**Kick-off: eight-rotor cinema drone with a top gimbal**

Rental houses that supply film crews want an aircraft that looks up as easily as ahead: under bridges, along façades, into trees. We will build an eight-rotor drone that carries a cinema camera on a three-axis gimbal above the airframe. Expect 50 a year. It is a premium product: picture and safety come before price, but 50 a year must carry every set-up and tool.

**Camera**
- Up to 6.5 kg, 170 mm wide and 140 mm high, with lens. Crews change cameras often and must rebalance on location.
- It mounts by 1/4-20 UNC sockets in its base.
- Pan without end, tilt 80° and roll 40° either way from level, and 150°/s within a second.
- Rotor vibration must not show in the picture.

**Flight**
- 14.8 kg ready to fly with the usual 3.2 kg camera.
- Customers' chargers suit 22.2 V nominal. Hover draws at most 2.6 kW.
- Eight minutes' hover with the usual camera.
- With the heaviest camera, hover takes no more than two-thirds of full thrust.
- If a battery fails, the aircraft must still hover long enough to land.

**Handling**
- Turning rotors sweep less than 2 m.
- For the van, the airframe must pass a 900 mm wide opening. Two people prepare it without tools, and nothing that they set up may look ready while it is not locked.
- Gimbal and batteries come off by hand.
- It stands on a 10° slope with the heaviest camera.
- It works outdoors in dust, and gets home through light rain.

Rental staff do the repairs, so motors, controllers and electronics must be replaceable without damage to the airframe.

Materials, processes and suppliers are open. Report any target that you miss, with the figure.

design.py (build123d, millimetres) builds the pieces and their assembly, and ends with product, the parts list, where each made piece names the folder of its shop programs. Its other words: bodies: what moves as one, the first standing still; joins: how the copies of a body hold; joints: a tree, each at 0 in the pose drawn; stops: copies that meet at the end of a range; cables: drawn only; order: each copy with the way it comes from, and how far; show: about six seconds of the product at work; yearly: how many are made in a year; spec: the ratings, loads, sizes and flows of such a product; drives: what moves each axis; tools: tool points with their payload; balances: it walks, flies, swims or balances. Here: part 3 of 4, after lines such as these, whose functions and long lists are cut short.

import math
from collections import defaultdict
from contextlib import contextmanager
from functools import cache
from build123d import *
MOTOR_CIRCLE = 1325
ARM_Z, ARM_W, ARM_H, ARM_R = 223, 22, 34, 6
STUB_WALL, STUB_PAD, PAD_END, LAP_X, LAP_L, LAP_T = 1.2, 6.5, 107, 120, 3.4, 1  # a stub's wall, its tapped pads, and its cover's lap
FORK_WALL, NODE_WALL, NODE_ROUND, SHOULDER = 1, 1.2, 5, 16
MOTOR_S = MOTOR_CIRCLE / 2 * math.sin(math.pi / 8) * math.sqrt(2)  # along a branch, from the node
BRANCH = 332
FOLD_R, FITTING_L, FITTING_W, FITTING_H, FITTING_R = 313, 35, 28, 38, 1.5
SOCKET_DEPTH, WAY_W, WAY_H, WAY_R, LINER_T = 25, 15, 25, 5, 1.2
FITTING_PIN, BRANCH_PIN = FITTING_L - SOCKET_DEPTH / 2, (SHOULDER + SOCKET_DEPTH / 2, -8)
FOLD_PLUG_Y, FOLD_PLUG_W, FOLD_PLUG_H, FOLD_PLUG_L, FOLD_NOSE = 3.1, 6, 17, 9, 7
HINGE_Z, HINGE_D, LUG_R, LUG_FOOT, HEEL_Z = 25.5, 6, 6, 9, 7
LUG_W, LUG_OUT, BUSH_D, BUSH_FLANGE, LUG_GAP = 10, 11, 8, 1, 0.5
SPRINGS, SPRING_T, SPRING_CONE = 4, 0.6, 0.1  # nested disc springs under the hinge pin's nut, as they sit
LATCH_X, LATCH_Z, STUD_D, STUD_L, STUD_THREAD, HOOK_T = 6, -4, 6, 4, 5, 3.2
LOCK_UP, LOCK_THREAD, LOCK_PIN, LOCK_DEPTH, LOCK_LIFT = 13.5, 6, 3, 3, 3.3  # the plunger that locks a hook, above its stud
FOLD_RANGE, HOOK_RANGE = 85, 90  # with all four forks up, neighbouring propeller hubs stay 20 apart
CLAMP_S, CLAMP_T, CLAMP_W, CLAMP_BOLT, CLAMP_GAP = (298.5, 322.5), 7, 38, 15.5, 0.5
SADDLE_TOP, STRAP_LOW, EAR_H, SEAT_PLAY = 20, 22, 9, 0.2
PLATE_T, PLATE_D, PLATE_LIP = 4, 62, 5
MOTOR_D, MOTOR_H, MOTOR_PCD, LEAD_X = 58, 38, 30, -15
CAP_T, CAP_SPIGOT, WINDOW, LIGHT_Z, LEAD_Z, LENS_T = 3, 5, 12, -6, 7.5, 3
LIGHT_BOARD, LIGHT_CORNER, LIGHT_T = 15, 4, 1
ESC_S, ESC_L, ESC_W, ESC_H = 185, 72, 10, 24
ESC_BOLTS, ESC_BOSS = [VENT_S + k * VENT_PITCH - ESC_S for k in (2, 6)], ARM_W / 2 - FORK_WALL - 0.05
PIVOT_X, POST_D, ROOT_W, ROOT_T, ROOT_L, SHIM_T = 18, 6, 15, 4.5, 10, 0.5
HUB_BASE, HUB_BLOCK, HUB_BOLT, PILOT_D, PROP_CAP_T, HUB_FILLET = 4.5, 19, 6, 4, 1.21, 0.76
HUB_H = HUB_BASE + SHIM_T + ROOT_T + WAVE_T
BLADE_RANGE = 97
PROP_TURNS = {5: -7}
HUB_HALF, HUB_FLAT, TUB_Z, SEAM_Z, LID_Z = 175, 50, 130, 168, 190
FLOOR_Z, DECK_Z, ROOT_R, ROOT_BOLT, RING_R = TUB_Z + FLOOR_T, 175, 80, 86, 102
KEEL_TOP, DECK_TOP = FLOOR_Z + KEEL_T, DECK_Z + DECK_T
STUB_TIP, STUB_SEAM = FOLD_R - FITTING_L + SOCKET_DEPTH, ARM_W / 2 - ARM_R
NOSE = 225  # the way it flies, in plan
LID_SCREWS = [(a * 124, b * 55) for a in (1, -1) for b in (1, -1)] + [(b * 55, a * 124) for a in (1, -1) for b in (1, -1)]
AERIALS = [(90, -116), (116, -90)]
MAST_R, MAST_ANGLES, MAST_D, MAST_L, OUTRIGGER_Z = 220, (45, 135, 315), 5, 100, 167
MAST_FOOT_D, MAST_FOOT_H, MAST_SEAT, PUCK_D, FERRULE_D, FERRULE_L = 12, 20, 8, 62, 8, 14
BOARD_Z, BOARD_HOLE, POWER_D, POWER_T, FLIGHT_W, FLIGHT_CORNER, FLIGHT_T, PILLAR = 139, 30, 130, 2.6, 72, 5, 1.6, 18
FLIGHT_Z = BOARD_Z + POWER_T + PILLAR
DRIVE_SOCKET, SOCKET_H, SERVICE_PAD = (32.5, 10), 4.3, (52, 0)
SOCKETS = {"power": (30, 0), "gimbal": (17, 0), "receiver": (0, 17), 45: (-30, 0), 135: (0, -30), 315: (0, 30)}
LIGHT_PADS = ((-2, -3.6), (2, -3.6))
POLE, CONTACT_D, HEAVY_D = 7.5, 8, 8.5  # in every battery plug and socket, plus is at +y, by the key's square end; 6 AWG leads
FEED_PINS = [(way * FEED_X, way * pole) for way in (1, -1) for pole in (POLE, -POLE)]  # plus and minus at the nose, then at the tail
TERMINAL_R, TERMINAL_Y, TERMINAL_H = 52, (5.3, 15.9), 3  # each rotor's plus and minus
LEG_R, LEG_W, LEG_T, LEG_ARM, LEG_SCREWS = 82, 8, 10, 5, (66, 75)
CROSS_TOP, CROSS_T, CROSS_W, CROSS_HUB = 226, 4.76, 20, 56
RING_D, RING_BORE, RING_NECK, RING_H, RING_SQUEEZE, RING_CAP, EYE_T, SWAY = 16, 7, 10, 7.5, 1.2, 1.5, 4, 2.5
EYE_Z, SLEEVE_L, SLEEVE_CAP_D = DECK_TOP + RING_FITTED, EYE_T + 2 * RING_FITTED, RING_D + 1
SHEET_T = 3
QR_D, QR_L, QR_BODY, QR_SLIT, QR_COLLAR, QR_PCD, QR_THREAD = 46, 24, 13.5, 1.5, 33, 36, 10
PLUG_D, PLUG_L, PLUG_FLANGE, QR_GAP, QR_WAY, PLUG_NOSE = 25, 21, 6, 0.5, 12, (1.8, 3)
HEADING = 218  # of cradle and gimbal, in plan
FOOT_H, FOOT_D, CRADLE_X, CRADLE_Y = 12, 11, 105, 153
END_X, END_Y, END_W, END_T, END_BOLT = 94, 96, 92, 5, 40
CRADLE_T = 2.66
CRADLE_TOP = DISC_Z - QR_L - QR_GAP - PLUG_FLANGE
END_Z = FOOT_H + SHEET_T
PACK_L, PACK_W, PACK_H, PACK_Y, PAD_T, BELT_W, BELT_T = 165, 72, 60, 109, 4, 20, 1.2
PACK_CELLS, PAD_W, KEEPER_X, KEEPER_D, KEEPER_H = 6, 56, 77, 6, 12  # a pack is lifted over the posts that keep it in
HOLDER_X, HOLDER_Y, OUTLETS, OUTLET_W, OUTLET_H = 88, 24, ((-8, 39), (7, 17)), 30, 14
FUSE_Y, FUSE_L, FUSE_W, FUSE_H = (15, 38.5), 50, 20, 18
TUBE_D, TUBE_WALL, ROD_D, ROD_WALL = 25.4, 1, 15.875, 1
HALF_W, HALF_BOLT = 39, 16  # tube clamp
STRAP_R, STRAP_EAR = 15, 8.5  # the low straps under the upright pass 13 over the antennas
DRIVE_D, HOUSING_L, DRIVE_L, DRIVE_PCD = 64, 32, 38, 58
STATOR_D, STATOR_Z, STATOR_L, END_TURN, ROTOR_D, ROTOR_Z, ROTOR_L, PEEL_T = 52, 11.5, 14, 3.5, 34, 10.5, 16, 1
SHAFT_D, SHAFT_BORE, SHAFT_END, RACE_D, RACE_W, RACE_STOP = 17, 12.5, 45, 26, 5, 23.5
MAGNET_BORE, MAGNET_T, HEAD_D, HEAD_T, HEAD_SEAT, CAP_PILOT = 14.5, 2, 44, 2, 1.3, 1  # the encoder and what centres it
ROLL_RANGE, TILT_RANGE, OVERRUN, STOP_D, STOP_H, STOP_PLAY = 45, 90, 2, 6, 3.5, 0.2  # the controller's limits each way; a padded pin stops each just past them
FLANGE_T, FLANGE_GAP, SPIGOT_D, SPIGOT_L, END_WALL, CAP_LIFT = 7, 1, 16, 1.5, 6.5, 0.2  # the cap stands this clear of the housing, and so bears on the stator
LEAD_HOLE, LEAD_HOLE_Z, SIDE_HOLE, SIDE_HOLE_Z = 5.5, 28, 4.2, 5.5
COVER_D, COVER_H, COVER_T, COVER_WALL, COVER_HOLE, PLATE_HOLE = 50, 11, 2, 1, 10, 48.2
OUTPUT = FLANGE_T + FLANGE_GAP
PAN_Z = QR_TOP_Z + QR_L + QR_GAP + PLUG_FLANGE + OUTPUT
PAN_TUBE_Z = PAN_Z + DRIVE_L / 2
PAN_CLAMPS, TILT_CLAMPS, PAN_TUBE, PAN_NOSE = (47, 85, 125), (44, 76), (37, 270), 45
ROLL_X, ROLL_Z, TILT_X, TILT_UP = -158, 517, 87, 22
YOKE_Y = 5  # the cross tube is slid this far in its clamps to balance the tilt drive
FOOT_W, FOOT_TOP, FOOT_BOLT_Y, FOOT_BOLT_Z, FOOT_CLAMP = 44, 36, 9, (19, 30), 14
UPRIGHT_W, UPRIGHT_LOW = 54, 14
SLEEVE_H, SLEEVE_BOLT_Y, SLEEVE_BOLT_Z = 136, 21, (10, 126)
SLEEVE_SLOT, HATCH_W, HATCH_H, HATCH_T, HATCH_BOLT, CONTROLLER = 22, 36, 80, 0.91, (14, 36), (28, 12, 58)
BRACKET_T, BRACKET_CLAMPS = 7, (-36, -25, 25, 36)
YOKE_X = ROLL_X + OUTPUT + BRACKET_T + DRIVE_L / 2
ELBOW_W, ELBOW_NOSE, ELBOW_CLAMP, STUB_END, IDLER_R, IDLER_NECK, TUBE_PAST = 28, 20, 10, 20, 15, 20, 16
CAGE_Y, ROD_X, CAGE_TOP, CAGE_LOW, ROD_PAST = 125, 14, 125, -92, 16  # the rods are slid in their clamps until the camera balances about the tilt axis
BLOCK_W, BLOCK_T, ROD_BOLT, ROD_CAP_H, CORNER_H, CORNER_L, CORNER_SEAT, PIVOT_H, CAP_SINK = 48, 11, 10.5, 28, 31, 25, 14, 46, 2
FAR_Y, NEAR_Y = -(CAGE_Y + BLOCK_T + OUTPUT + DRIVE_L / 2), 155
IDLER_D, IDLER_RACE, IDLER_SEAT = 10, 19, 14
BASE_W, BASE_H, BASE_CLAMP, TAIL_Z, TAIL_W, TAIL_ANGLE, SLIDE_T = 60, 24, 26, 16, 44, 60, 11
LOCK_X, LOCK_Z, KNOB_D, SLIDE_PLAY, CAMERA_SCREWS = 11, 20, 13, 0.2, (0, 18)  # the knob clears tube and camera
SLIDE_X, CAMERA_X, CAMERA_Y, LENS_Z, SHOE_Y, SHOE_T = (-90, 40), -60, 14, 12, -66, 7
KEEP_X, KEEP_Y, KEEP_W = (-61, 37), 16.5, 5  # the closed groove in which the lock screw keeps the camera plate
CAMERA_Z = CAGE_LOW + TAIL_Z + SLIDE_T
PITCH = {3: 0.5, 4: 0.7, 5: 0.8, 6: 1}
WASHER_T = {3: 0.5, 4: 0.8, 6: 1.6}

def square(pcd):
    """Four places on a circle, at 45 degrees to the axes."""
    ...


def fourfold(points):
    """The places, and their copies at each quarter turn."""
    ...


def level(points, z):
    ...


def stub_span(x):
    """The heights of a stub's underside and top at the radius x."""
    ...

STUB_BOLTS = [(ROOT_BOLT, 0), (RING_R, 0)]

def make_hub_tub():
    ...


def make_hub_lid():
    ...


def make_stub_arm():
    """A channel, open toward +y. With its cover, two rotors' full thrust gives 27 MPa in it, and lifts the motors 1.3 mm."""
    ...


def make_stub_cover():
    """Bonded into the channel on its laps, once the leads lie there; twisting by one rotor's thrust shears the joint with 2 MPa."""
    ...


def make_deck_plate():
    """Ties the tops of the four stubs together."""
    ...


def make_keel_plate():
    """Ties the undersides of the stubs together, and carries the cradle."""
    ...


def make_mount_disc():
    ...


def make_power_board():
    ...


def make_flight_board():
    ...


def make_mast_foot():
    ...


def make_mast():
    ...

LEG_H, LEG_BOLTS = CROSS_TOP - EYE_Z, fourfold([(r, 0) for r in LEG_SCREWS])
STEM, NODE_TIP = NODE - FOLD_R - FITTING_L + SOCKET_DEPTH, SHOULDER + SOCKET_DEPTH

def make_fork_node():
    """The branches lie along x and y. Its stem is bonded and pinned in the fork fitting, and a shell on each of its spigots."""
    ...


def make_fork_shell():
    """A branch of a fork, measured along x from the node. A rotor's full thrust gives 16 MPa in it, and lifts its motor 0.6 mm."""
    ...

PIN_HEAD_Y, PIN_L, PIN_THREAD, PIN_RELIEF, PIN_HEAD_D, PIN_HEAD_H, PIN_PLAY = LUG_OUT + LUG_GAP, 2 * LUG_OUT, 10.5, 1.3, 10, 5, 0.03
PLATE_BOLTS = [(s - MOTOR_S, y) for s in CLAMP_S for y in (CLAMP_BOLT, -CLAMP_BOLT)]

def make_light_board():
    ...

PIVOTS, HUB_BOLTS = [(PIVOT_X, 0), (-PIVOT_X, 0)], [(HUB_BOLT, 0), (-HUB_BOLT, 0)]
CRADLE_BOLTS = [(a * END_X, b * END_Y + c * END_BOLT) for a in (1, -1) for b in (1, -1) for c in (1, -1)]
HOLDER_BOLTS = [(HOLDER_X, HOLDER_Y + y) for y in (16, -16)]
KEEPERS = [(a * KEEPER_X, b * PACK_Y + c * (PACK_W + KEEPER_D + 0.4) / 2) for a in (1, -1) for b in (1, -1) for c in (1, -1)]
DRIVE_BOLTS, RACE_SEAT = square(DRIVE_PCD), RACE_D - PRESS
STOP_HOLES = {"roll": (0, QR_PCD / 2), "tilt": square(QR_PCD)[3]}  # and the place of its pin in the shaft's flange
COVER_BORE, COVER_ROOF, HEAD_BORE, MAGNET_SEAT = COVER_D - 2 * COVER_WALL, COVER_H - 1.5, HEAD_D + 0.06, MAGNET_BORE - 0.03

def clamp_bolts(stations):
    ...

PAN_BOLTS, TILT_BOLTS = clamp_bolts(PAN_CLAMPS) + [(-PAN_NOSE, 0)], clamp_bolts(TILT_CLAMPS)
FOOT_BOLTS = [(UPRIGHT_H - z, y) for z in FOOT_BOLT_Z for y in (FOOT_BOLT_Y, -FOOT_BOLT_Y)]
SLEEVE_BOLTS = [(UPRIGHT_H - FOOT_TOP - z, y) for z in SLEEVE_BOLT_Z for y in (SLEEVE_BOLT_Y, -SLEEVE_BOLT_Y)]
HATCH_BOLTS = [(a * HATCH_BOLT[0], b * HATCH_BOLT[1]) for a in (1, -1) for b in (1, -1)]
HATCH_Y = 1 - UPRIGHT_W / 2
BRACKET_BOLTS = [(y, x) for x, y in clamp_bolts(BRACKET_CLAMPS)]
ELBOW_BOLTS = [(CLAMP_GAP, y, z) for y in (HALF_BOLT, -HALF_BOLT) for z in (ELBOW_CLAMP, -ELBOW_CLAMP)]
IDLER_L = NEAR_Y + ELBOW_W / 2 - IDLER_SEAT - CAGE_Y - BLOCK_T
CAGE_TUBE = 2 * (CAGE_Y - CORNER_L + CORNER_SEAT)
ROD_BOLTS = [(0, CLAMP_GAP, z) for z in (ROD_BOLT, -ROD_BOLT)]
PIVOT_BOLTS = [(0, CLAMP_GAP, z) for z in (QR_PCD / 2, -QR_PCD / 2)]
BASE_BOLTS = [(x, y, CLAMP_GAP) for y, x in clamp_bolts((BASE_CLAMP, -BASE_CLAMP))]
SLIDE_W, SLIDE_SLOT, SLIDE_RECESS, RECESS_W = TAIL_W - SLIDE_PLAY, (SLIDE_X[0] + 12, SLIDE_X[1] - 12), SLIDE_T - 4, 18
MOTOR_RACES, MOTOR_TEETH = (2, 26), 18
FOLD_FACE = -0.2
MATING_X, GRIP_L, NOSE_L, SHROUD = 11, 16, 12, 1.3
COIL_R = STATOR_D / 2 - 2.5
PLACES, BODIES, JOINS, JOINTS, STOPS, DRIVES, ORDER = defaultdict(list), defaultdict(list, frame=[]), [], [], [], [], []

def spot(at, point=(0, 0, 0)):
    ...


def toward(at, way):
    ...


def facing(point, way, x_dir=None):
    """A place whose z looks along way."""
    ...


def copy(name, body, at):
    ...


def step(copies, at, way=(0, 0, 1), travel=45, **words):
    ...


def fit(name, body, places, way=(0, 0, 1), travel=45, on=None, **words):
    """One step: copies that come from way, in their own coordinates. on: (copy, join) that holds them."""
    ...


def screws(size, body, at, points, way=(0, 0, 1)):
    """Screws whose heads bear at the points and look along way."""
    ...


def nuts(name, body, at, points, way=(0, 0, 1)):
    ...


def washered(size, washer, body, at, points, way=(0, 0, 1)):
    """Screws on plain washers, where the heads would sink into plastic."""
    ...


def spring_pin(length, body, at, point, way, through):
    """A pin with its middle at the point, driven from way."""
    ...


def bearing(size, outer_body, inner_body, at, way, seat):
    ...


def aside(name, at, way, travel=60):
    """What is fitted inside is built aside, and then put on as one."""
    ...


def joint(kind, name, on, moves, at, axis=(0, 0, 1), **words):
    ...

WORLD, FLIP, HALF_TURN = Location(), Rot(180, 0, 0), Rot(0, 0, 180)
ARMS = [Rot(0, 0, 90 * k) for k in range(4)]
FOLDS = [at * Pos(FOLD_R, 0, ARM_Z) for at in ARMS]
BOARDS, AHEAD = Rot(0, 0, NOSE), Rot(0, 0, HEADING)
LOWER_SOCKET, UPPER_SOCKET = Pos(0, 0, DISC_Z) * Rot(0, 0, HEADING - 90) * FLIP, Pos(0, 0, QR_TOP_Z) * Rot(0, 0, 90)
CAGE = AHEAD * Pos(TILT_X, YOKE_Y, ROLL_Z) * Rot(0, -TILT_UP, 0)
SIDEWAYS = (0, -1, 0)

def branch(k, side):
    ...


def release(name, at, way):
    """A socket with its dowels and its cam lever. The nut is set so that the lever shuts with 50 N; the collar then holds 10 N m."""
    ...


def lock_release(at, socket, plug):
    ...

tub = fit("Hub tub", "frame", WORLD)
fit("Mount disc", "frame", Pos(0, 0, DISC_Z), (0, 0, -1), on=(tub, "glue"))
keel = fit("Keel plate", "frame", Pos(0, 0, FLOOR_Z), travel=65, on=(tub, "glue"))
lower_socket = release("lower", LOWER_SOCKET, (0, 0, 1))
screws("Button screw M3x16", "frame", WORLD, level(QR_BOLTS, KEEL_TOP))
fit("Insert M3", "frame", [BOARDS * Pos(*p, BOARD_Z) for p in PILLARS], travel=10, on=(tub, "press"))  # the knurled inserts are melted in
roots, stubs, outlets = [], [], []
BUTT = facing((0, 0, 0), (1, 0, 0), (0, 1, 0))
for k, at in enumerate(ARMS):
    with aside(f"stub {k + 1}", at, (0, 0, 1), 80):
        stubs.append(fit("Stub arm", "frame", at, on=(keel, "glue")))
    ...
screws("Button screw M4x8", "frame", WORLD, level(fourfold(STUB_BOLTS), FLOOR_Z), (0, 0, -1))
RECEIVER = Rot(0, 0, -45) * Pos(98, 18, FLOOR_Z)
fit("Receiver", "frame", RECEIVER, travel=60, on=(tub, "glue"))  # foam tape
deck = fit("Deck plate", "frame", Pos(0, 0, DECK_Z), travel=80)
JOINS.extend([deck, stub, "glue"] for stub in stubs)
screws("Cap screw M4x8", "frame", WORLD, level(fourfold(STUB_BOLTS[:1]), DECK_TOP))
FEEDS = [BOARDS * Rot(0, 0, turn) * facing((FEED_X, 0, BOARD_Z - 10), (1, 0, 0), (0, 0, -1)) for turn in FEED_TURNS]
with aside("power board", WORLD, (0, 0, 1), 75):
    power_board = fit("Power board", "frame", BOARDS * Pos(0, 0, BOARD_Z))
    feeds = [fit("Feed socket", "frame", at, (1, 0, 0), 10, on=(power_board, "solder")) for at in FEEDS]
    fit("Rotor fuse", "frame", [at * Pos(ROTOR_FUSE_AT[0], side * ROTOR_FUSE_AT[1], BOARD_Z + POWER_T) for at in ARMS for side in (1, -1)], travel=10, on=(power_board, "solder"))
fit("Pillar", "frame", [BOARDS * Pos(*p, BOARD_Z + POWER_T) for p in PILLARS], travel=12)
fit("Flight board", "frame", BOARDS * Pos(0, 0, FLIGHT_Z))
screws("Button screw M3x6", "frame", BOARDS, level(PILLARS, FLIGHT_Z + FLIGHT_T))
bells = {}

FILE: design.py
for k, fold in enumerate(FOLDS):
    fork = f"fork {k + 1}"
    for y in (FOLD_PLUG_Y, -FOLD_PLUG_Y):
        fit("Fold plug", "frame", fold * BUTT * Pos(y, 0, FOLD_FACE), travel=10, on=(outlets[k], "press"))
    with aside(fork, fold, (1, 0, 0), 40):
        node = fit("Fork node", fork, branch(k, -1))
        for side in (-1, 1):
            shell = fit("Fork shell", fork, branch(k, side), (1, 0, 0), SOCKET_DEPTH + 5, on=(node, "glue"))
            spring_pin(22, fork, branch(k, side), (BRANCH_PIN[0], 0, BRANCH_PIN[1]), (0, side, 0), shell)
        knuckle = fit("Fork fitting", fork, fold, (-1, 0, 0), 30, on=(node, "glue"))
        spring_pin(40, fork, fold, (FITTING_PIN, 0, 0), (0, 0, 1), knuckle)
        fit("Fold bush", fork, fold * facing((FITTING_L - SOCKET_DEPTH, 0, 0), (-1, 0, 0), (0, 1, 0)), travel=14, on=(knuckle, "glue"))
        for side in (1, -1):
            bush = fit("Hinge bush", fork, fold * facing((0, side * LUG_W / 2, HINGE_Z), (0, side, 0)), travel=10, on=(knuckle, "press"))
        for side in (-1, 1):
            at, number = branch(k, side), 2 * k + 1 + (side > 0)
            controller = at * Pos(ESC_S, 0, 0) * (FLIP if side > 0 else WORLD)
            fit("Motor controller", fork, controller, (1, 0, 0), BRANCH - ESC_S + 5)
            washered("Button screw M3x6", 3, fork, controller, [(x, ARM_W / 2, 0) for x in ESC_BOLTS], (0, 1, 0))
            end = at * facing((BRANCH, 0, 0), (1, 0, 0), (0, 1, 0))
            with aside(f"light {number}", end, (0, 0, 1), 15):
                cap = fit("Arm cap", fork, end)
                fit("Lead grommet", fork, end * Pos(0, LEAD_Z, CAP_T), travel=10, on=(cap, "press"))
                fit("Lead grommet", fork, end * Pos(0, LEAD_Z, -CAP_SPIGOT) * FLIP, travel=10, on=(cap, "press"))
                fit("Light lens", fork, end * Pos(0, LIGHT_Z, CAP_T - LENS_T), travel=10, on=(cap, "glue"))
                fit("Light board", fork, end * Pos(0, LIGHT_Z, -CAP_SPIGOT - LIGHT_T), (0, 0, -1), 10, on=(cap, "glue"))
            seats = [at * facing((s, 0, 0), (1, 0, 0), (0, 1, 0)) for s in CLAMP_S]
            fit("Clamp saddle", fork, seats, (0, 1, 0), 25)
            fit("Clamp strap", fork, seats, (0, -1, 0), 25)
            screws("Button screw M3x8", fork, at, [(s, 0, -STRAP_LOW) for s in CLAMP_S], (0, 0, -1))
            plate = at * Pos(MOTOR_S, 0, SADDLE_TOP)
            with aside(f"motor plate {number}", plate, (0, 0, 1), 20):
                seat = fit("Motor plate", fork, plate)
                fit("Lead grommet", fork, plate * facing((LEAD_X, 0, 0), (0, 0, -1), (0, 1, 0)), travel=10, on=(seat, "press"))
            screws("Button screw M3x30", fork, plate, level(PLATE_BOLTS, PLATE_T))
            motor = plate * Pos(0, 0, PLATE_T)
            spinning = Rot(0, 0, 90 * k + 22.5 * side) * Pos(MOTOR_CIRCLE / 2, 0, ARM_Z + SADDLE_TOP + PLATE_T) * Rot(0, 0, 90 + PROP_TURNS.get(number, 0))
            unit = [copy("Motor base", fork, motor), copy("Motor bell", f"rotor {number}", spinning), copy("Motor winding", fork, motor),
                    *[copy("Motor bearing", fork, motor * Pos(0, 0, z)) for z in MOTOR_RACES]]
            step(unit, motor)
            screws("Button screw M4x10", fork, plate, level(square(MOTOR_PCD), 0), (0, 0, -1))
            joint("hinge", f"rotor {number}", fork, f"rotor {number}", motor, (0, 0, side))
            DRIVES.append({"joint": f"rotor {number}", "by": unit[:2], "rated": 0.7, "peak": 1.4, "speed": 6300 * 6})
            bells[number] = spinning * Pos(0, 0, MOTOR_H), side
    fit("Hinge pin", "frame", fold * facing((0, PIN_HEAD_Y, HINGE_Z), (0, 1, 0), (1, 0, 0)), travel=36)
    for n in range(SPRINGS):
        fit("Disc spring", "frame", fold * facing((0, -LUG_OUT - n * SPRING_T, HINGE_Z), SIDEWAYS), travel=12)
    fit("Lock nut M5", "frame", fold * facing((0, -LUG_OUT - SPRINGS * SPRING_T - SPRING_CONE, HINGE_Z), SIDEWAYS, (1, 0, 0)), travel=12)
    opened = {}
    for side, letter in ((1, "a"), (-1, "b")):
        name, cheek = f"hook {k + 1}{letter}", side * FITTING_W / 2
        pivot = fold * facing((-LATCH_X, cheek, LATCH_Z), (0, side, 0))
        hook = fit("Arm hook", name, fold * facing((-LATCH_X, cheek + HOOK_T * (side > 0), LATCH_Z), SIDEWAYS, (1, 0, 0)), (0, 0, -side), 12)
        fit("Wave washer M6", "frame", pivot * Pos(0, 0, HOOK_T), travel=10)
        fit("Latch stud", "frame", pivot, travel=14)
        stud = fit("Latch stud", fork, fold * facing((LATCH_X, cheek, LATCH_Z), (0, side, 0)), travel=14)
        lock, face = f"lock {k + 1}{letter}", fold * facing((LATCH_X, cheek + side * HOOK_T, LATCH_Z + LOCK_UP), (0, side, 0), (1, 0, 0))
        plunger = [copy("Hook knob", lock, face), copy("Hook lock", name, face)]
        step(plunger, face, travel=12)
        joint("hinge", name, "frame", name, fold * Pos(-LATCH_X, cheek, LATCH_Z), SIDEWAYS, range=[0, HOOK_RANGE], after={lock: LOCK_LIFT}, holds_by=[plunger[0], knuckle])
        joint("slide", lock, name, lock, face, range=[0, LOCK_LIFT], holds_by=plunger)
        STOPS.extend({"joint": name, "at": angle, "between": [hook, stud]} for angle in (0, HOOK_RANGE))
        STOPS.extend({"joint": lock, "at": lift, "between": plunger} for lift in (0, LOCK_LIFT))
        opened |= {lock: LOCK_LIFT, name: HOOK_RANGE}
    joint("hinge", f"fold {k + 1}", "frame", fork, fold * Pos(0, 0, HINGE_Z), SIDEWAYS, range=[0, FOLD_RANGE], after=opened, holds_by=[bush, roots[k]])
    STOPS.extend({"joint": f"fold {k + 1}", "at": angle, "between": [knuckle, roots[k]]} for angle in (0, FOLD_RANGE))

# The lid and the antennas
lid = fit("Hub lid", "frame", WORLD, travel=75)
screws("Tapping screw 2.9x9.5", "frame", WORLD, level(LID_SCREWS, LID_Z))
fit("Lid grommet", "frame", Pos(0, 0, LID_Z), travel=8, on=(lid, "snap"))
fit("Aerial", "frame", [Pos(*p, LID_Z) for p in AERIALS], travel=12, on=(lid, "glue"))
MASTS = [Rot(0, 0, angle) * Pos(MAST_R, 0, OUTRIGGER_Z) for angle in MAST_ANGLES]
MAST_TOP = MAST_FOOT_H - MAST_SEAT + MAST_L
for at in MASTS:
    foot = fit("Mast foot", "frame", at, travel=10)
    screws("Button screw M3x12", "frame", at, [(0, 0, -6)], (0, 0, -1))
    mast = fit("Mast", "frame", at * Pos(0, 0, MAST_FOOT_H - MAST_SEAT), travel=12, on=(foot, "glue"))
    puck = [copy(name, "frame", at * Pos(0, 0, MAST_TOP)) for name in ("Antenna", "Antenna ferrule")]
    step(puck, at, travel=FERRULE_L + 10)
    JOINS.append([puck[1], mast, "glue"])

with aside("isolator", WORLD, (0, 0, 1)):
    cross = fit("Mount cross", "frame", Pos(0, 0, CROSS_TOP - CROSS_T))
    signal = fit("Signal socket", "frame", Pos(0, 0, CROSS_TOP), on=(cross, "glue"))
    fit("Red post", "frame", [Pos(*p, CROSS_TOP) for p in square(QR_PCD)])
    upper_socket = release("upper", UPPER_SOCKET, (0, 0, 1))
    screws("Cap screw M3x40", "frame", WORLD, level(square(QR_PCD), CROSS_TOP - CROSS_T), (0, 0, -1))
    for at in ARMS:
        fit("Mount leg", "frame", at * facing((0, 0, EYE_Z), SIDEWAYS, (1, 0, 0)), (0, 1, 0), 55)
    screws("Button screw M3x10", "frame", WORLD, level(LEG_BOLTS, CROSS_TOP + LEG_ARM))
    EYES = [at * Pos(RING_R, 0, 0) for at in ARMS]
    fit("Isolator ring", "frame", [at * Pos(0, 0, EYE_Z) * FLIP for at in EYES], travel=6)
    fit("Isolator ring", "frame", [at * Pos(0, 0, EYE_Z + EYE_T) for at in EYES], travel=6)
    fit("Isolator sleeve", "frame", [at * Pos(0, 0, DECK_TOP) for at in EYES], travel=22)
screws("Button screw M4x25", "frame", WORLD, level(fourfold(STUB_BOLTS[1:]), DECK_TOP + SLEEVE_L + RING_CAP))

# The cradle with its packs
HOLDER = AHEAD * Pos(HOLDER_X, HOLDER_Y, END_Z)
PACK_Z = END_Z + PAD_T
ALARM = AHEAD * Pos(CRADLE_X + 0.5, END_Y - 8, END_Z) * Rot(0, 0, 90)
with aside("cradle", WORLD, (0, 0, -1), 30):
    floor = fit("Cradle floor", "frame", AHEAD * Pos(0, 0, FOOT_H))
    fit("End frame", "frame", [AHEAD * facing((a * END_X, b * END_Y, END_Z), (1, 0, 0), (0, 1, 0)) for a in (1, -1) for b in (1, -1)], (0, 1, 0), 10)
    fit("Foot", "frame", [AHEAD * Pos(*p, 0) for p in CRADLE_BOLTS], (0, 0, -1), 10)
    screws("Cap screw M3x16", "frame", AHEAD, level(CRADLE_BOLTS, FOOT_H - 7), (0, 0, -1))
    fit("Pack keeper", "frame", [AHEAD * Pos(*p, END_Z) for p in KEEPERS], travel=10)
    screws("Button screw M3x8", "frame", AHEAD, level(KEEPERS, FOOT_H), (0, 0, -1))
    holder = fit("Plug holder", "frame", HOLDER, travel=10)
    screws("Tapping screw 2.9x9.5", "frame", AHEAD, level(HOLDER_BOLTS, FOOT_H), (0, 0, -1))
    sockets = [fit("Power socket", "frame", HOLDER * Pos(0, y, z), (1, 0, 0), 20, on=(holder, "glue")) for y, z in OUTLETS]
    fit("Pack pad", "frame", [AHEAD * Pos(0, b * PACK_Y, END_Z) for b in (1, -1)], travel=80, on=(floor, "glue"))
    fit("Fuse", "frame", [AHEAD * Pos(0, y, END_Z) for y in FUSE_Y], travel=80, on=(floor, "glue"))  # foam tape
    with aside("cradle top", WORLD, (0, 0, 1), 15):
        fit("Cradle top", "frame", AHEAD * Pos(0, 0, CRADLE_TOP - CRADLE_T))
        lower_plug = fit("Release plug", "frame", AHEAD * Pos(0, 0, CRADLE_TOP))
        screws("Cap screw M3x12", "frame", AHEAD, level(square(QR_PCD), CRADLE_TOP + PLUG_FLANGE - 3.2))
        nuts("Lock nut M3", "frame", AHEAD, level(square(QR_PCD), CRADLE_TOP - CRADLE_T), (0, 0, -1))
    screws("Button screw M3x10", "frame", AHEAD, level(CRADLE_BOLTS, CRADLE_TOP))
    fit("Cell alarm", "frame", ALARM, (0, -1, 0), 15, on=(floor, "glue"))  # foam tape
lock_release(LOWER_SOCKET, lower_socket, lower_plug)
for b in (1, -1):
    pack = fit("Flight pack", "frame", AHEAD * Pos(0, b * PACK_Y, PACK_Z), path=[[0, 0, KEEPER_H - PAD_T + 0.5], spot(AHEAD, (0, b * 90, 0))])
    JOINS.append([fit("Pack strap", "frame", AHEAD * Pos(0, b * PACK_Y, FOOT_H), in_place="tied", on=(pack, "tie")), floor, "tie"])
for at, socket in zip(FEEDS, feeds):
    fit("Feed plug", "frame", at, path=[[0, 0, -50], spot(AHEAD, (-180, 0, 0))], on=(socket, "press"))
for (y, z), socket in zip(OUTLETS, sockets):
    fit("Power plug", "frame", HOLDER * Pos(0, y, z), (1, 0, 0), NOSE_L + 2, on=(socket, "press"))
fit("Signal plug", "frame", Pos(0, 0, CROSS_TOP), travel=60, on=(signal, "press"))


# The gimbal
ENDS = {name: [way * (reach + OVERRUN) - posed for way in (-1, 1)] for name, reach, posed in (("roll", ROLL_RANGE, 0), ("tilt", TILT_RANGE, TILT_UP))}


@contextmanager
def gimbal_drive(name, at, shaft_at, lead, plate, housed, turning):
    """A drive between two plates; the rest of the link is fitted between them before the second goes on."""
    case_at = at * Rot(0, 0, lead)
    housing = fit("Drive housing", housed, case_at)
    fit("Housing bush", housed, case_at * facing((DRIVE_D / 2, 0, LEAD_HOLE_Z), (1, 0, 0)), travel=10, on=(housing, "press"))
    front = bearing(6803, housed, turning, at, (0, 0, -1), housing)
    with aside(f"{name} shaft", shaft_at, (0, 0, -1), 52):
        shaft = fit("Drive shaft", turning, shaft_at)
        if name in ENDS:
            stop = fit("Stop pin", turning, shaft_at * Pos(*STOP_HOLES[name], -FLANGE_GAP), travel=10)
            STOPS.extend({"joint": name, "at": angle, "between": [stop, housing]} for angle in ENDS[name])
    fit("Rotor spacer", turning, at * Pos(0, 0, RACE_W))
    stator, rotor = copy("Drive stator", housed, case_at), copy("Drive rotor", turning, at * Pos(0, 0, ROTOR_Z))
    step([stator, rotor], at)
    JOINS.extend([[stator, housing, "glue"], [rotor, shaft, "glue"]])  # a dab of soft silicone, until cap and shaft nut press them tight
    fit("Rotor spacer", turning, at * Pos(0, 0, ROTOR_Z + ROTOR_L))
    fit("Peel shim", turning, at * Pos(0, 0, DRIVE_L - RACE_W - PEEL_T))  # peeled until the bearings have no play
    cap = fit("Drive cap", housed, case_at, travel=20)
    rear = bearing(6803, housed, turning, at * Pos(0, 0, DRIVE_L - RACE_W), (0, 0, 1), cap)
    JOINS.extend([race, shaft, "press"] for race in (front, rear))
    fit("Shaft nut", turning, shaft_at * Pos(0, 0, DRIVE_L), travel=10)
    fit("Encoder magnet", turning, at * Pos(0, 0, SHAFT_END), travel=10, on=(shaft, "glue"))  # soft silicone, as it must peel off to let the nut pass
    fit(plate, housed, at * Pos(0, 0, -SHEET_T), (0, 0, -1), 15)
    screws("Button screw M3x8", housed, at, level(DRIVE_BOLTS, -SHEET_T), (0, 0, -1))
    yield shaft
    fit(plate, housed, at * Pos(0, 0, DRIVE_L), travel=20)
    with aside(f"{name} cover", at, (0, 0, 1), 20):
        cover = fit("Drive cover", housed, at * Pos(0, 0, DRIVE_L + SHEET_T))
        fit("Encoder bush", housed, at * facing((COVER_D / 2, 0, DRIVE_L + SHEET_T + SIDE_HOLE_Z), (1, 0, 0)), travel=10, on=(cover, "snap"))
        fit("Cover bush", housed, at * Pos(0, 0, DRIVE_L + SHEET_T + COVER_H), travel=8, on=(cover, "snap"))
        fit("Encoder board", housed, at * Pos(0, 0, DRIVE_L + SHEET_T + COVER_ROOF - HEAD_T), (0, 0, -1), 12, on=(cover, "glue"))
    screws("Button screw M3x16", housed, at, level(DRIVE_BOLTS, DRIVE_L + SHEET_T + COVER_T))
    DRIVES.append({"joint": name, "by": [stator, rotor], "rated": 0.6, "peak": 2, "speed": 180})


def halves(body, at, points, axis, back, on=None, first=False, piece="Tube clamp"):
    """Clamp halves round a tube that lies along axis; first: they go in before the tube."""
    places = [at * facing(p, axis, Vector(back).cross(Vector(axis))) for p in points]
    fit(piece, body, places, (0, -1 if first else 1, 0), 16, on=on and (on, "clamp"))


def clamped_tube(name, body, at, stations, start):
    """A tube along a link, between the link's plates."""
    points = [(x, 0, DRIVE_L / 2) for x in stations]
    halves(body, at, points, (1, 0, 0), (0, 0, -1), first=True)
    piece = fit(name, body, at * facing((start, 0, DRIVE_L / 2), (1, 0, 0), (0, 1, 0)), (0, 1, 0), 35)
    halves(body, at, points, (1, 0, 0), (0, 0, 1))
    return piece


def through_bolts(body, at, points, way):
    head, nut = (DRIVE_L + SHEET_T, -SHEET_T)[::way]
    screws("Bright screw M3x50", body, at, level(points, head), (0, 0, way))
    nuts("Lock nut M3", body, at, level(points, nut), (0, 0, -way))


PAN_SHAFT = Pos(0, 0, PAN_Z)
PAN = AHEAD * PAN_SHAFT * HALF_TURN
ROLL = AHEAD * facing((ROLL_X, 0, ROLL_Z), (-1, 0, 0), (0, 0, -1))
TILT = AHEAD * facing((TILT_X, YOKE_Y + FAR_Y + DRIVE_L / 2, ROLL_Z), SIDEWAYS, (-1, 0, 0))
FOOT = AHEAD * Pos(ROLL_X - DRIVE_L / 2, 0, PAN_TUBE_Z)
BOX = FOOT * Pos(0, 0, FOOT_TOP)  # the upright's sleeve
HATCH = BOX * facing((0, HATCH_Y, SLEEVE_H / 2), SIDEWAYS, (1, 0, 0))
YOKE = AHEAD * Pos(YOKE_X, YOKE_Y, ROLL_Z)
CHEEKS = [CAGE * Pos(0, CAGE_Y, 0), CAGE * HALF_TURN * Pos(0, CAGE_Y, 0)]  # near and far; +y is outward
BASE = CAGE * Pos(0, CAMERA_Y, CAGE_LOW)
SLIDE = BASE * Pos(0, SLIDE_PLAY / 2, TAIL_Z)  # the lock screw presses the plate into the far flank
SENSOR = BASE * facing((HALF_W / 2, 0, TAIL_Z / 2), (1, 0, 0), (0, 0, 1))
CAMERA = SLIDE * Pos(CAMERA_X, 0, SLIDE_T)
LENS = CAMERA * facing((33, 0, LENS_Z - CAMERA_Z), (1, 0, 0), (0, 0, 1))
GIMBAL_PACK = FOOT * Pos(-DRIVE_L / 2 - SHEET_T - 14, 0, 64)

with aside("gimbal", WORLD, (0, 0, 1), 30):
    with gimbal_drive("pan", PAN, PAN_SHAFT, 90, "Pan plate", "pan", "frame") as shaft:
        slip = [copy("Slip ring stator", "frame", PAN * Pos(0, 0, SHAFT_END - 18)), copy("Slip ring rotor", "pan", PAN * Pos(0, 0, SHAFT_END - 8))]
        step(slip, PAN, travel=25)
        JOINS.extend([[slip[0], shaft, "glue"], [slip[1], "Cover bush-1", "press"]])
        pan_tube = clamped_tube("Pan tube", "pan", PAN, PAN_CLAMPS, PAN_TUBE[0])
        fit("Nose spacer", "pan", PAN * Pos(-PAN_NOSE, 0, 0), travel=10)
    through_bolts("pan", PAN, PAN_BOLTS, 1)
    fit("Tube plug", "pan", PAN * facing((PAN_TUBE[1], 0, DRIVE_L / 2), (1, 0, 0)), travel=12, on=(pan_tube, "press"))
    upper_plug = fit("Release plug", "frame", PAN_SHAFT * Pos(0, 0, -OUTPUT) * FLIP, travel=10)
    screws("Cap screw M3x8", "frame", PAN_SHAFT, level(square(QR_PCD), -OUTPUT - PLUG_FLANGE + 3.2), (0, 0, -1))

    with aside("upright", WORLD, (0, 0, 1), 20):
        with gimbal_drive("roll", ROLL, ROLL, 0, "Upright plate", "pan", "roll"):
            fit("Upright foot", "pan", FOOT, (-1, 0, 0), 10, on=(pan_tube, "clamp"))
            screws("Button screw M3x10", "pan", ROLL, level(FOOT_BOLTS, -SHEET_T), (0, 0, -1))
            fit("Upright sleeve", "pan", BOX, (-1, 0, 0), 60)
            screws("Tapping screw 2.9x9.5", "pan", ROLL, level(SLEEVE_BOLTS, -SHEET_T), (0, 0, -1))
        screws("Button screw M3x10", "pan", ROLL, level(FOOT_BOLTS, DRIVE_L + SHEET_T))
        screws("Tapping screw 2.9x9.5", "pan", ROLL, level(SLEEVE_BOLTS, DRIVE_L + SHEET_T))
    halves("pan", FOOT, [(x, 0, 0) for x in (FOOT_CLAMP, -FOOT_CLAMP)], (1, 0, 0), (0, 0, -1), pan_tube, piece="Foot strap")
    screws("Button screw M3x16", "pan", FOOT, level(clamp_bolts((FOOT_CLAMP, -FOOT_CLAMP)), -STRAP_EAR), (0, 0, -1))

    BRACKET = ROLL * Pos(0, 0, -OUTPUT) * FLIP
    fit("Roll bracket", "roll", BRACKET, travel=10)
    screws("Button screw M3x12", "roll", BRACKET, level(square(QR_PCD), BRACKET_T))
    stations = [(0, y - YOKE_Y, 0) for y in BRACKET_CLAMPS]
    halves("roll", YOKE, stations, (0, 1, 0), (-1, 0, 0), first=True)
    cross_tube = fit("Cross tube", "roll", YOKE * facing((0, FAR_Y - TUBE_PAST, 0), (0, 1, 0), (1, 0, 0)), (1, 0, 0), 20)
    halves("roll", YOKE, stations, (0, 1, 0), (1, 0, 0), cross_tube)
    screws("Cap screw M3x45", "roll", BRACKET, level(BRACKET_BOLTS, BRACKET_T + DRIVE_L))

    for y, way in ((FAR_Y - TUBE_PAST, -1), (NEAR_Y + TUBE_PAST, 1)):
        fit("Tube plug", "roll", YOKE * facing((0, y, 0), (0, way, 0)), travel=12, on=(cross_tube, "press"))

    ELBOWS = [YOKE * facing((0, y, 0), (0, 1, 0), (1, 0, 0)) for y in (NEAR_Y, FAR_Y)]

    def elbow(at, side_tube):
        """The pins set the tilt bearings in line, and their distance."""
        with aside(f"elbow {len(PLACES['Yoke elbow']) + 1}", at, (-1, 0, 0), 25):
            piece = fit("Yoke elbow", "roll", at, on=(side_tube, "glue"))
            spring_pin(6, "roll", at, (TUBE_D / 2 + 1, 0, 0), (-1, 0, 0), piece)
        spring_pin(26, "roll", at, (ELBOW_NOSE + STUB_END / 2, 0, 0), (0, 0, 1), side_tube)
        JOINS.append([piece, cross_tube, "clamp"])

    with aside("motor side", YOKE, (1, 0, 0), 20):
        tilt_shaft = CAGE * facing((0, FAR_Y + DRIVE_L / 2, 0), SIDEWAYS, (1, 0, 1))
        with gimbal_drive("tilt", TILT, tilt_shaft, -90, "Tilt plate", "roll", "tilt"):
            side_tube = clamped_tube("Motor tube", "roll", TILT, TILT_CLAMPS, DRIVE_D / 2 + 6)
        through_bolts("roll", TILT, TILT_BOLTS, -1)
        elbow(ELBOWS[1], side_tube)
        fit("Pivot block", "tilt", CHEEKS[1], SIDEWAYS, 10)
        screws("Cap screw M3x12", "tilt", CHEEKS[1], [(x, y + 3.5, z) for x, y, z in PIVOT_BOLTS], SIDEWAYS)
    with aside("idler side", YOKE, (1, 0, 0), 20):
        IDLER = AHEAD * facing((TILT_X, YOKE_Y + NEAR_Y, ROLL_Z), (0, 1, 0), (-1, 0, 0))
        idler = fit("Idler housing", "roll", IDLER)
        side_tube = fit("Idler tube", "roll", IDLER * facing((IDLER_NECK, 0, 0), (1, 0, 0), (0, 1, 0)), travel=25, on=(idler, "glue"))
        spring_pin(26, "roll", IDLER, (IDLER_NECK + STUB_END / 2, 0, 0), (0, 0, 1), side_tube)
        elbow(ELBOWS[0], side_tube)
        race = bearing(6800, "roll", "tilt", IDLER * Pos(0, 0, ELBOW_W / 2 - IDLER_SEAT), (0, 0, 1), idler)
        axle = CHEEKS[0] * facing((0, BLOCK_T, 0), (0, 1, 0))
        fit("Idler sleeve", "tilt", axle, (0, 0, -1), 25, on=(race, "press"))
        fit("Pivot block", "tilt", CHEEKS[0], SIDEWAYS, 10)
        fit("Washer M6", "tilt", axle * Pos(0, 0, IDLER_L + 5), travel=15)
        screws("Button screw M6x35", "tilt", axle, [(0, 0, IDLER_L + 5 + WASHER_T[6])])
    for at in ELBOWS:
        halves("roll", at, [(0, 0, z) for z in (ELBOW_CLAMP, -ELBOW_CLAMP)], (0, 0, 1), (-1, 0, 0), cross_tube)
        screws("Button screw M3x25", "roll", at, [(-DRIVE_L / 2, y, z) for _, y, z in ELBOW_BOLTS], (-1, 0, 0))

    def rod_cap(at, *rods):
        cap = fit("Rod cap", "tilt", at, (0, 1, 0), 12)
        screws("Bright screw M3x16", "tilt", at, [(x, BLOCK_T - CAP_SINK, z) for x, _, z in ROD_BOLTS], (0, 1, 0))
        for rod, x in zip(rods, (-ROD_X, ROD_X)):
            JOINS.append([rod, cap, "clamp"])
            for z, way in ((CAGE_TOP + ROD_PAST, 1), (CAGE_LOW - ROD_PAST, -1)):
                fit("Rod plug", "tilt", at * facing((x, 0, z), (0, 0, way)), travel=12, on=(rod, "press"))

    for at in CHEEKS:
        rod_cap(at * HALF_TURN, *[fit("Cage rod", "tilt", at * Pos(x, 0, CAGE_LOW - ROD_PAST), SIDEWAYS, 12) for x in (ROD_X, -ROD_X)])
    fit("Cage bush", "tilt", CHEEKS[1] * facing((0, -BLOCK_T, 0), SIDEWAYS), travel=24, on=("Rod cap-2", "press"))
    cage_tubes = []
    for z, way in ((CAGE_TOP, 1), (CAGE_LOW, -1)):
        with aside(f"cage bar {len(cage_tubes) + 1}", CAGE, (0, 0, way), 36):
            cage_tubes.append(fit("Cage tube", "tilt", CAGE * facing((0, -CAGE_TUBE / 2, z), (0, 1, 0), (1, 0, 0))))
            for at in CHEEKS:
                corner = fit("Corner block", "tilt", at * Pos(0, 0, z) * HALF_TURN, SIDEWAYS, 18, on=(cage_tubes[-1], "glue"))
                spring_pin(30, "tilt", at, (0, CORNER_SEAT / 2 - CORNER_L, z), (0, 0, way), corner)
        for at in CHEEKS:
            rod_cap(at * Pos(0, 0, z))
    SHOE = CAGE * Pos(0, SHOE_Y, CAGE_TOP)
    for way in (1, -1):
        halves("tilt", SHOE, [(0, 0, 0)], (0, 1, 0), (0, 0, way))
    fit("Top shoe", "tilt", SHOE * Pos(0, 0, -DRIVE_L / 2 - SHOE_T), (0, 0, -1), 10)
    screws("Cap screw M3x45", "tilt", SHOE, [(x, 0, DRIVE_L / 2) for x in (HALF_BOLT, -HALF_BOLT)])
    base = fit("Camera base", "tilt", BASE, travel=20, on=(cage_tubes[1], "clamp"))
    halves("tilt", BASE, [(0, y, 0) for y in (BASE_CLAMP, -BASE_CLAMP)], (0, 1, 0), (0, 0, -1), cage_tubes[1])
    screws("Bright screw M3x25", "tilt", BASE, [(x, y, -DRIVE_L / 2) for x, y, _ in BASE_BOLTS], (0, 0, -1))
    fit("Inertial sensor", "tilt", SENSOR, travel=10, on=(base, "glue"))  # double-sided tape
    with aside("controller", HATCH, (0, 0, 1), 30):  # it goes in last, with all its leads plugged
        hatch = fit("Upright hatch", "pan", HATCH)
        fit("Gimbal controller", "pan", BOX * Pos(0, HATCH_Y + CONTROLLER[1] / 2, (SLEEVE_H - CONTROLLER[2]) / 2), (0, 1, 0), 10, on=(hatch, "glue"))  # thermal tape
    screws("Tapping screw 2.9x9.5", "pan", HATCH, level(HATCH_BOLTS, HATCH_T))
    pack = [copy("Gimbal pack", "pan", GIMBAL_PACK), copy("Gimbal plug", "pan", GIMBAL_PACK * Pos(-4, UPRIGHT_W / 2 + 4, 14))]
    step(pack, FOOT, (-1, 0, 0), 10)
    strap = fit("Gimbal strap", "pan", FOOT * facing((-14, -UPRIGHT_W / 2, 118), (0, 1, 0), (1, 0, 0)), in_place="tied", on=(pack[0], "tie"))
    JOINS.append([strap, "Upright plate-1", "tie"])
lock_release(UPPER_SOCKET, upper_socket, upper_plug)
joint("hinge", "pan", "frame", "pan", PAN)
joint("hinge", "roll", "pan", "roll", ROLL, (0, 0, -1), range=ENDS["roll"])
joint("hinge", "tilt", "roll", "tilt", CAGE, SIDEWAYS, range=ENDS["tilt"])

# The propellers
for number, (at, side) in bells.items():
    rotor = f"rotor {number}"
    hub = fit("Prop hub", rotor, at, travel=10)
    fit("Friction washer", rotor, [at * Pos(*p, HUB_BASE) for p in PIVOTS], travel=8)
    for letter, turn in (("a", WORLD), ("b", HALF_TURN)):
        name, pivot = f"blade {number}{letter}", at * turn * Pos(PIVOT_X, 0, HUB_BASE + SHIM_T + ROOT_T / 2)
        piece = fit("Left blade" if side > 0 else "Right blade", name, pivot, travel=8)
        washer = fit("Wave washer M6", rotor, pivot * Pos(0, 0, ROOT_T / 2), travel=8)
        joint("hinge", name, rotor, name, pivot, range=[-BLADE_RANGE, BLADE_RANGE], holds_by=[washer, piece])
        STOPS.extend({"joint": name, "at": angle, "between": [piece, hub]} for angle in (-BLADE_RANGE, BLADE_RANGE))
    fit("Prop cap", rotor, at * Pos(0, 0, HUB_H), travel=8)
    screws("Bright screw M3x16", rotor, at, level(HUB_BOLTS, HUB_H + PROP_CAP_T))
    screws("Button screw M3x6", rotor, at, level(PIVOTS, HUB_H + PROP_CAP_T))

with aside("camera", SLIDE, (1, 0, 0), 130):
    slide = fit("Camera plate", "camera", SLIDE)
    step([copy("Camera body", "camera", CAMERA), copy("Lens", "camera", LENS), copy("Front glass", "camera", LENS * Pos(0, 0, 118)),
          copy("Matte box", "camera", LENS * Pos(0, 0, 114))], CAMERA, travel=10)
    fit("Camera screw", "camera", [SLIDE * Pos(CAMERA_X + x, 0, SLIDE_RECESS) * FLIP for x in CAMERA_SCREWS], travel=18)  # two, so that the camera can't swivel
LOCK = SLIDE * facing((LOCK_X, -KEEP_Y, LOCK_Z - TAIL_Z), SIDEWAYS, (1, 0, 0))
lock_screw = fit("Lock screw", "camera lock", LOCK, travel=18)
BALANCE = [LOCK_X + 2 - KEEP_X[1], LOCK_X - 2 - KEEP_X[0]]  # half a turn frees the plate to slide, and seven let it out
joint("screw", "camera lock", "tilt", "camera lock", LOCK, pitch=PITCH[4], range=[0, 20 * 360], comes_out=True)
joint("slide", "balance", "tilt", "camera", SLIDE, (1, 0, 0), range=BALANCE, after={"camera lock": 180}, holds_by=[lock_screw, slide])
STOPS.append({"joint": "camera lock", "at": 0, "between": [lock_screw, slide]})
STOPS.extend({"joint": "balance", "at": end, "between": [slide, lock_screw]} for end in BALANCE)

# ---------------------------------------------------------------- cables
# Rails:
#   5 V, 1 A: the power board's fused converter, for the flight board, the receiver and the antennas; the flight board makes 3.3 V of it
#   5 V, 30 mA: each motor controller, for its light
#   22.2 V, 10 A at most: the gimbal's own pack, for its controller, which gives 5 V to the encoders and the inertial sensor
# Loads and inputs:
#   Rotor motors (32 A at full thrust, 49 A peak): three phase leads each, from the controller in the arm; a 14 AWG pair with ring lugs, from two
#     screw terminals of the power board, behind a 60 A fuse, and a signal lead from the flight board, all three through a plug at the fold
#   Pan, roll and tilt motors (10 A for a second): a three-core cable each, from the gimbal controller; each encoder and the inertial sensor has a cable too
#   Antennas with their compasses: a four-core CAN cable each, and the receiver three leads, to the flight board; the gimbal's commands pass a plug and the slip ring
#   The camera runs on its own battery, and the cell alarm on one pack's seven-core balance lead
#   There is no brake, fan or stop button: the radio disarms the drives, and pulling the plugs cuts the supply.
# Ring lugs, the phase leads' bullet plugs, the small plugs on signal leads, and the stiff sleeve that pushes each rotor's leads back into its fork are not drawn
CABLES = []
PX, NX, PY, NY, PZ, NZ = (1, 0, 0), (-1, 0, 0), (0, 1, 0), (0, -1, 0), (0, 0, 1), (0, 0, -1)


def run(body, at, *points):
    """Points of a cable, as (x, y, z, direction) in the coordinates of at."""
    return [[body, spot(at, p[:3]), toward(at, p[3])] for p in points]


def bent(d, *corners):
    """Points of a cable that runs straight between the corners, and rounds each at three diameters."""
    corners, radius = [Vector(c) for c in corners], 3 * d
    ways = [(b - a).normalized() for a, b in zip(corners, corners[1:])]
    points = [(*corners[0], ways[0])]
    for corner, a, b in zip(corners[1:], ways, ways[1:]):
        half = math.radians(a.get_angle(b)) / 2
        reach, crown = radius * math.tan(half), corner + (b - a).normalized() * radius * (1 / math.cos(half) - 1)
        points += [(*(corner - a * reach), a), (*crown, a + b), (*(corner + b * reach), b)]
    return points + [(*corners[-1], ways[-1])]


def cable(d, colour, *runs):
    CABLES.append({"d": d, "finish": f"{colour} rubber", "through": [p for points in runs for p in points]})


POWER_TOP, SOCKET_TOP = BOARD_Z + POWER_T, FLIGHT_Z + FLIGHT_T + SOCKET_H
ROOT_Z, CLIMB = (KEEL_TOP + DECK_Z) / 2, (1, 0, 0.55)
SLACK = [(65 + 33 * k, 11 * (-1) ** k) for k in range(4)]  # waves in each branch, which the fold draws out
for k, arm_at in enumerate(ARMS):
    for side in (-1, 1):
        fork, at, lane = f"fork {k + 1}", branch(k, side), FOLD_PLUG_Y * side
        socket_x, socket_y = DRIVE_SOCKET[0], DRIVE_SOCKET[1] * side
        lug_x, lug_z = TERMINAL_R + 3.5, POWER_TOP + TERMINAL_H + 1.5
        starts = [(3, "red", 1, [(lug_x, TERMINAL_Y[0] * side, lug_z, PX), (ROOT_R, lane, ROOT_Z + 1, PX)]),
                  (3, "black", -4, [(lug_x, TERMINAL_Y[1] * side, lug_z, PX), (ROOT_R, 5 * side, ROOT_Z - 4, (1, -0.2 * side, 0))]),
                  (1.6, "white", 5.5, [(socket_x, socket_y, SOCKET_TOP, PZ), (socket_x + 7, socket_y, SOCKET_TOP + 7, PX), (ROOT_R, lane, ROOT_Z + 5.5, PX)])]
        for (d, colour, rise, start), y in zip(starts, (3.4 * side, -3.4 * side, 0)):
            stub = [(x, lane, sum(stub_span(x)) / 2 + rise, way) for x, way in ((PAD_END, PX), (145, CLIMB), (220, CLIMB), (275, PX), (STUB_TIP, PX))]
            cable(d, colour, run("frame", arm_at, *start, *stub))
            cable(d, colour, run("frame", FOLDS[k], (FOLD_FACE + FOLD_PLUG_L, lane, rise, PX)), run(fork, FOLDS[k], (FITTING_L, lane, rise, PX)),
                  run(fork, at, (SHOULDER, 0, rise, PX), (NODE_TIP, y, rise, PX), *[(s, y, z, PX) for s, z in SLACK], (ESC_S, y, rise, PX)))
        for y in (-3, 0, 3):
            x = MOTOR_S + LEAD_X
            cable(2.6, "black", run(fork, at, (ESC_S + ESC_L, y, LEAD_Z, PX), (x - 9, y, LEAD_Z, PX), (x, y, LEAD_Z + 9, PZ), (x, y, SADDLE_TOP + PLATE_T + 15, PZ)))
        for (y, z), colour in zip(LIGHT_PADS, ("red", "black")):
            cable(1, colour, run(fork, at, (ESC_S + ESC_L, y, LIGHT_Z + z, PX), (BRANCH - CAP_SPIGOT - LIGHT_T, y, LIGHT_Z + z, PX)))


def heavy(colour, *corners):
    cable(HEAVY_D, colour, run("frame", AHEAD, *bent(HEAVY_D, *corners)))


# The packs' leads leave their inner faces, and pass through the open bay between the end frames
INNER_Y, PLUG_X, BACK_X, FUSE_Z, TURN = PACK_Y - PACK_W / 2, HOLDER_X + MATING_X + GRIP_L, HOLDER_X - 10, END_Z + FUSE_H / 2, 3 * HEAVY_D + 0.5
(UPPER_Y, UPPER_Z), (LOWER_Y, LOWER_Z) = [(y + HOLDER_Y, z + END_Z) for y, z in OUTLETS]
for colour, pole, z in (("red", POLE, 50), ("black", -POLE, 40)):
    y, out = UPPER_Y + pole, PLUG_X + TURN + POLE + pole
    heavy(colour, (50, -INNER_Y, z), (50, -44, z), (out, -44, z), (out, y, UPPER_Z), (PLUG_X, y, UPPER_Z))
    y, out, x = LOWER_Y + pole, PLUG_X + TURN, 32 + pole
    heavy(colour, (x, INNER_Y, 72), (x, y, 72), (BACK_X, y, 84.5), (out, y + 18, 84.5), (out, y, LOWER_Z), (PLUG_X, y, LOWER_Z))
cable(2.5, "white", run("frame", AHEAD, *bent(2.5, (70, INNER_Y, 54), (70, 54, 54), (CRADLE_X, 54, 54), (CRADLE_X, END_Y - 8, 54), (CRADLE_X, END_Y - 8, END_Z + 14))))
# From the lower socket to the feed at the nose, and from the upper to that at the tail
FEED_Z = BOARD_Z - 10 - MATING_X - GRIP_L
NOSE_PLUS, NOSE_MINUS, TAIL_PLUS, TAIL_MINUS = [spot(Rot(0, 0, NOSE - HEADING), (*p, 0))[:2] for p in FEED_PINS]
FRONT, REAR, LOOP_Z = FUSE_L / 2, -FUSE_L / 2, FEED_Z - TURN
heavy("black", (BACK_X, LOWER_Y - POLE, LOWER_Z), (BACK_X - 9.5, LOWER_Y - POLE, LOWER_Z), (*NOSE_MINUS, LOWER_Z), (*NOSE_MINUS, FEED_Z))
heavy("red", (BACK_X, LOWER_Y + POLE, LOWER_Z), (BACK_X - 10, LOWER_Y + POLE, LOWER_Z), (FRONT + 10, FUSE_Y[1], FUSE_Z), (FRONT, FUSE_Y[1], FUSE_Z))
heavy("red", (REAR, FUSE_Y[1], FUSE_Z), (REAR - TURN, FUSE_Y[1], FUSE_Z), (REAR - TURN, FUSE_Y[1], LOOP_Z), (*NOSE_PLUS, LOOP_Z), (*NOSE_PLUS, FEED_Z))
heavy("black", (BACK_X, UPPER_Y - POLE, UPPER_Z), (BACK_X - 10, UPPER_Y - POLE, UPPER_Z), (*TAIL_MINUS, UPPER_Z), (*TAIL_MINUS, FEED_Z))
heavy("red", (BACK_X, UPPER_Y + POLE, UPPER_Z), (BACK_X - 12, UPPER_Y + POLE, UPPER_Z), (FRONT + 12, FUSE_Y[0], FUSE_Z), (FRONT, FUSE_Y[0], FUSE_Z))
heavy("red", (REAR, FUSE_Y[0], FUSE_Z), (REAR - 45, FUSE_Y[0], FUSE_Z), (*TAIL_PLUS, FEED_Z - 18), (*TAIL_PLUS, FEED_Z))

cable(2.5, "red", run("frame", BOARDS, (*SERVICE_PAD, POWER_TOP + SOCKET_H, PZ), (*SERVICE_PAD, SOCKET_TOP - 2, PZ), (41, 0, SOCKET_TOP + 9, NX), (*SOCKETS["power"], SOCKET_TOP, NZ)))
for angle, at in zip(MAST_ANGLES, MASTS):
    low, over = SEAM_Z - 13 - OUTRIGGER_Z, SOCKET_TOP + 9 - OUTRIGGER_Z
    cable(2.5, "black", run("frame", at, (0, 9, MAST_TOP - 5, NZ), (0, 4.5, 65, NZ), (0, 14, 2, NZ), (-14, 14, low, NX), (-50, 14, low, NX), (39 - MAST_R, 0, over, NX)),
          run("frame", BOARDS, (*SOCKETS[angle], SOCKET_TOP, NZ)))
for lane, colour in ((-1.3, "red"), (0, "white"), (1.3, "black")):
    cable(1.2, colour, run("frame", RECEIVER, (-23, lane, 10, NX), (-40, lane, 26, (-0.5, 0, 1))),
          run("frame", BOARDS, (lane - 7, 27, SOCKET_TOP + 9, (0.6, -1, 0)), (lane, SOCKETS["receiver"][1], SOCKET_TOP, NZ)))
for (x, y), lane in zip(AERIALS, (-8, 8)):
    cable(1.2, "grey", run("frame", RECEIVER, (23, lane, 9, PX)), run("frame", WORLD, (x, y, LID_Z - 7, PZ)))
cable(2.5, "black", run("frame", BOARDS, (*SOCKETS["gimbal"], SOCKET_TOP, PZ), (17, -12, SOCKET_TOP + 10, NY), (0, -27, SOCKET_TOP + 10, NX),
                        (-13, -13, SOCKET_TOP + 10, PY), (0, 0, LID_Z - 2, PZ), (0, 0, LID_Z + 2, PZ)),
      run("frame", BOARDS, (7, 0, LID_Z + 16, PZ), (0, 0, CROSS_TOP - CROSS_T - 1, PZ)))  # a bow keeps it slack across the isolator
cable(2.5, "black", run("frame", WORLD, (0, 0, CROSS_TOP + 26, PZ), (0, 0, PAN_Z + SHAFT_END - 18, PZ)))

BOX_LOW, BOX_HIGH = (SLEEVE_H - CONTROLLER[2]) / 2, (SLEEVE_H + CONTROLLER[2]) / 2  # the controller's sockets are at its two ends
COVER_Z = DRIVE_L + SHEET_T


def out_of_box(side, x, upper):
    """From the controller, through one of the sleeve's slots."""
    start, slot, way = (BOX_HIGH, SLEEVE_H - SLEEVE_SLOT, PZ) if upper else (BOX_LOW, SLEEVE_SLOT, NZ)
    y = HATCH_Y + 8.5 + 2 * side
    return run("pan", BOX, (x, y, start, way), (x, y, slot - 9 * way[2], way), (x, y + 9 * side, slot, (0, side, 0)), (x, side * 30, slot, (0, side, 0)))


cable(3, "black", out_of_box(1, -6, False), run("pan", BOX, (-22, 40, 20, NX), (-40, 36, 28, (0, -0.4, 1)), (-40, 31, 42, PZ)))
cable(3, "black", run("pan", BOX, (4, HATCH_Y + 10.5, BOX_HIGH, PZ)), run("pan", ROLL, (40, 0, LEAD_HOLE_Z, NX), (COIL_R, 0, LEAD_HOLE_Z, NX)))
cable(2, "black", out_of_box(1, -4, True), run("pan", BOX, (-17, 36, 118, NX), (-28, 20, 127, NY)), run("pan", ROLL, (34, 0, COVER_Z + SIDE_HOLE_Z, NX), (21, 0, COVER_Z + SIDE_HOLE_Z, NX)))
cable(3, "black", out_of_box(-1, 5, False), run("pan", PAN, (150, 38, 62, (-1, 0, -1)), (90, 28, 28, NX), (16, 48, LEAD_HOLE_Z, NX), (0, 34, LEAD_HOLE_Z, NY), (0, COIL_R, LEAD_HOLE_Z, NY)))
cable(2, "black", out_of_box(1, 5, False), run("pan", PAN, (152, -34, 66, (-1, 0, -0.8)), (105, -4, 47, NX), (40, 0, COVER_Z + SIDE_HOLE_Z, NX), (21, 0, COVER_Z + SIDE_HOLE_Z, NX)))
cable(2, "black", out_of_box(-1, -4, False), run("pan", PAN, (160, 44, 78, NX), (105, 6, 50, NX), (10, 0, 61, NX), (0, 0, SHAFT_END + 8, NZ)))


def through_roll(lane):
    """From the controller through the roll shaft, and along the yoke's far tube."""
    return (out_of_box(-1, 2 * lane, True) + run("pan", ROLL, (42, 40 + lane, 46, (-0.6, 0, 1)), (14, 16 + lane, 72, (-1, -1, 0)), (0, lane, COVER_Z + COVER_H + 3, NZ))
            + run("roll", ROLL, (0, lane, -5, NZ), (-14, lane, -17.5, NX))
            + run("roll", YOKE, (-4 + lane, -30, 27, NY), (lane, -52, 26, NY), (lane, -90, 18, NY), (14 + lane, FAR_Y + 18, 25, (1, -1, 0)), (45, FAR_Y + lane, 20, PX), (90, FAR_Y + lane, 16, PX)))


cable(2.6, "black", through_roll(0.3), run("roll", TILT, (70, -27, LEAD_HOLE_Z, NX), (14, -46, LEAD_HOLE_Z, NX), (0, -34, LEAD_HOLE_Z, PY), (0, -COIL_R, LEAD_HOLE_Z, PY)))
cable(1.6, "black", through_roll(2.7), run("roll", TILT, (88, -26, 40, (-0.6, 0, 1)), (60, -8, 52, NX), (32, 0, COVER_Z + SIDE_HOLE_Z, NX), (21, 0, COVER_Z + SIDE_HOLE_Z, NX)))
cable(2, "black", through_roll(-2.4), run("roll", TILT, (92, -28, 44, (-0.6, 0, 1)), (50, -12, 60, NX), (9, 0, 62, NX), (0, 0, COVER_Z + COVER_H, NZ)),
      run("tilt", CAGE, (0, -CAGE_Y - BLOCK_T, 0, PY), (0, BLOCK_T - CAGE_Y + 4, 0, PY), (14, -92, -25, NZ), (24, -45, CAGE_LOW + 15, PY)), run("tilt", SENSOR, (0, 12, 2.5, NY)))

if __name__ == "__main__":
    assembly = Compound(children=[
        *[at * make_hub_tub() for at in PLACES["Hub tub"]],  # Hub tub
        *[at * make_hub_lid() for at in PLACES["Hub lid"]],  # Hub lid
        *[at * make_stub_arm() for at in PLACES["Stub arm"]],  # Stub arm
        *[at * make_stub_cover() for at in PLACES["Stub cover"]],  # Stub cover
        *[at * make_fork_node() for at in PLACES["Fork node"]],  # Fork node
        *[at * make_fork_shell() for at in PLACES["Fork shell"]],  # Fork shell
        *[at * make_deck_plate() for at in PLACES["Deck plate"]],  # Deck plate
        *[at * make_keel_plate() for at in PLACES["Keel plate"]],  # Keel plate
        *[at * make_mount_disc() for at in PLACES["Mount disc"]],  # Mount disc
        *[at * make_power_board() for at in PLACES["Power board"]],  # Power board
        *[at * make_flight_board() for at in PLACES["Flight board"]],  # Flight board
        *[at * make_light_board() for at in PLACES["Light board"]],  # Light board
        *[at * make_mast_foot() for at in PLACES["Mast foot"]],  # Mast foot
        *[at * make_mast() for at in PLACES["Mast"]],  # Mast
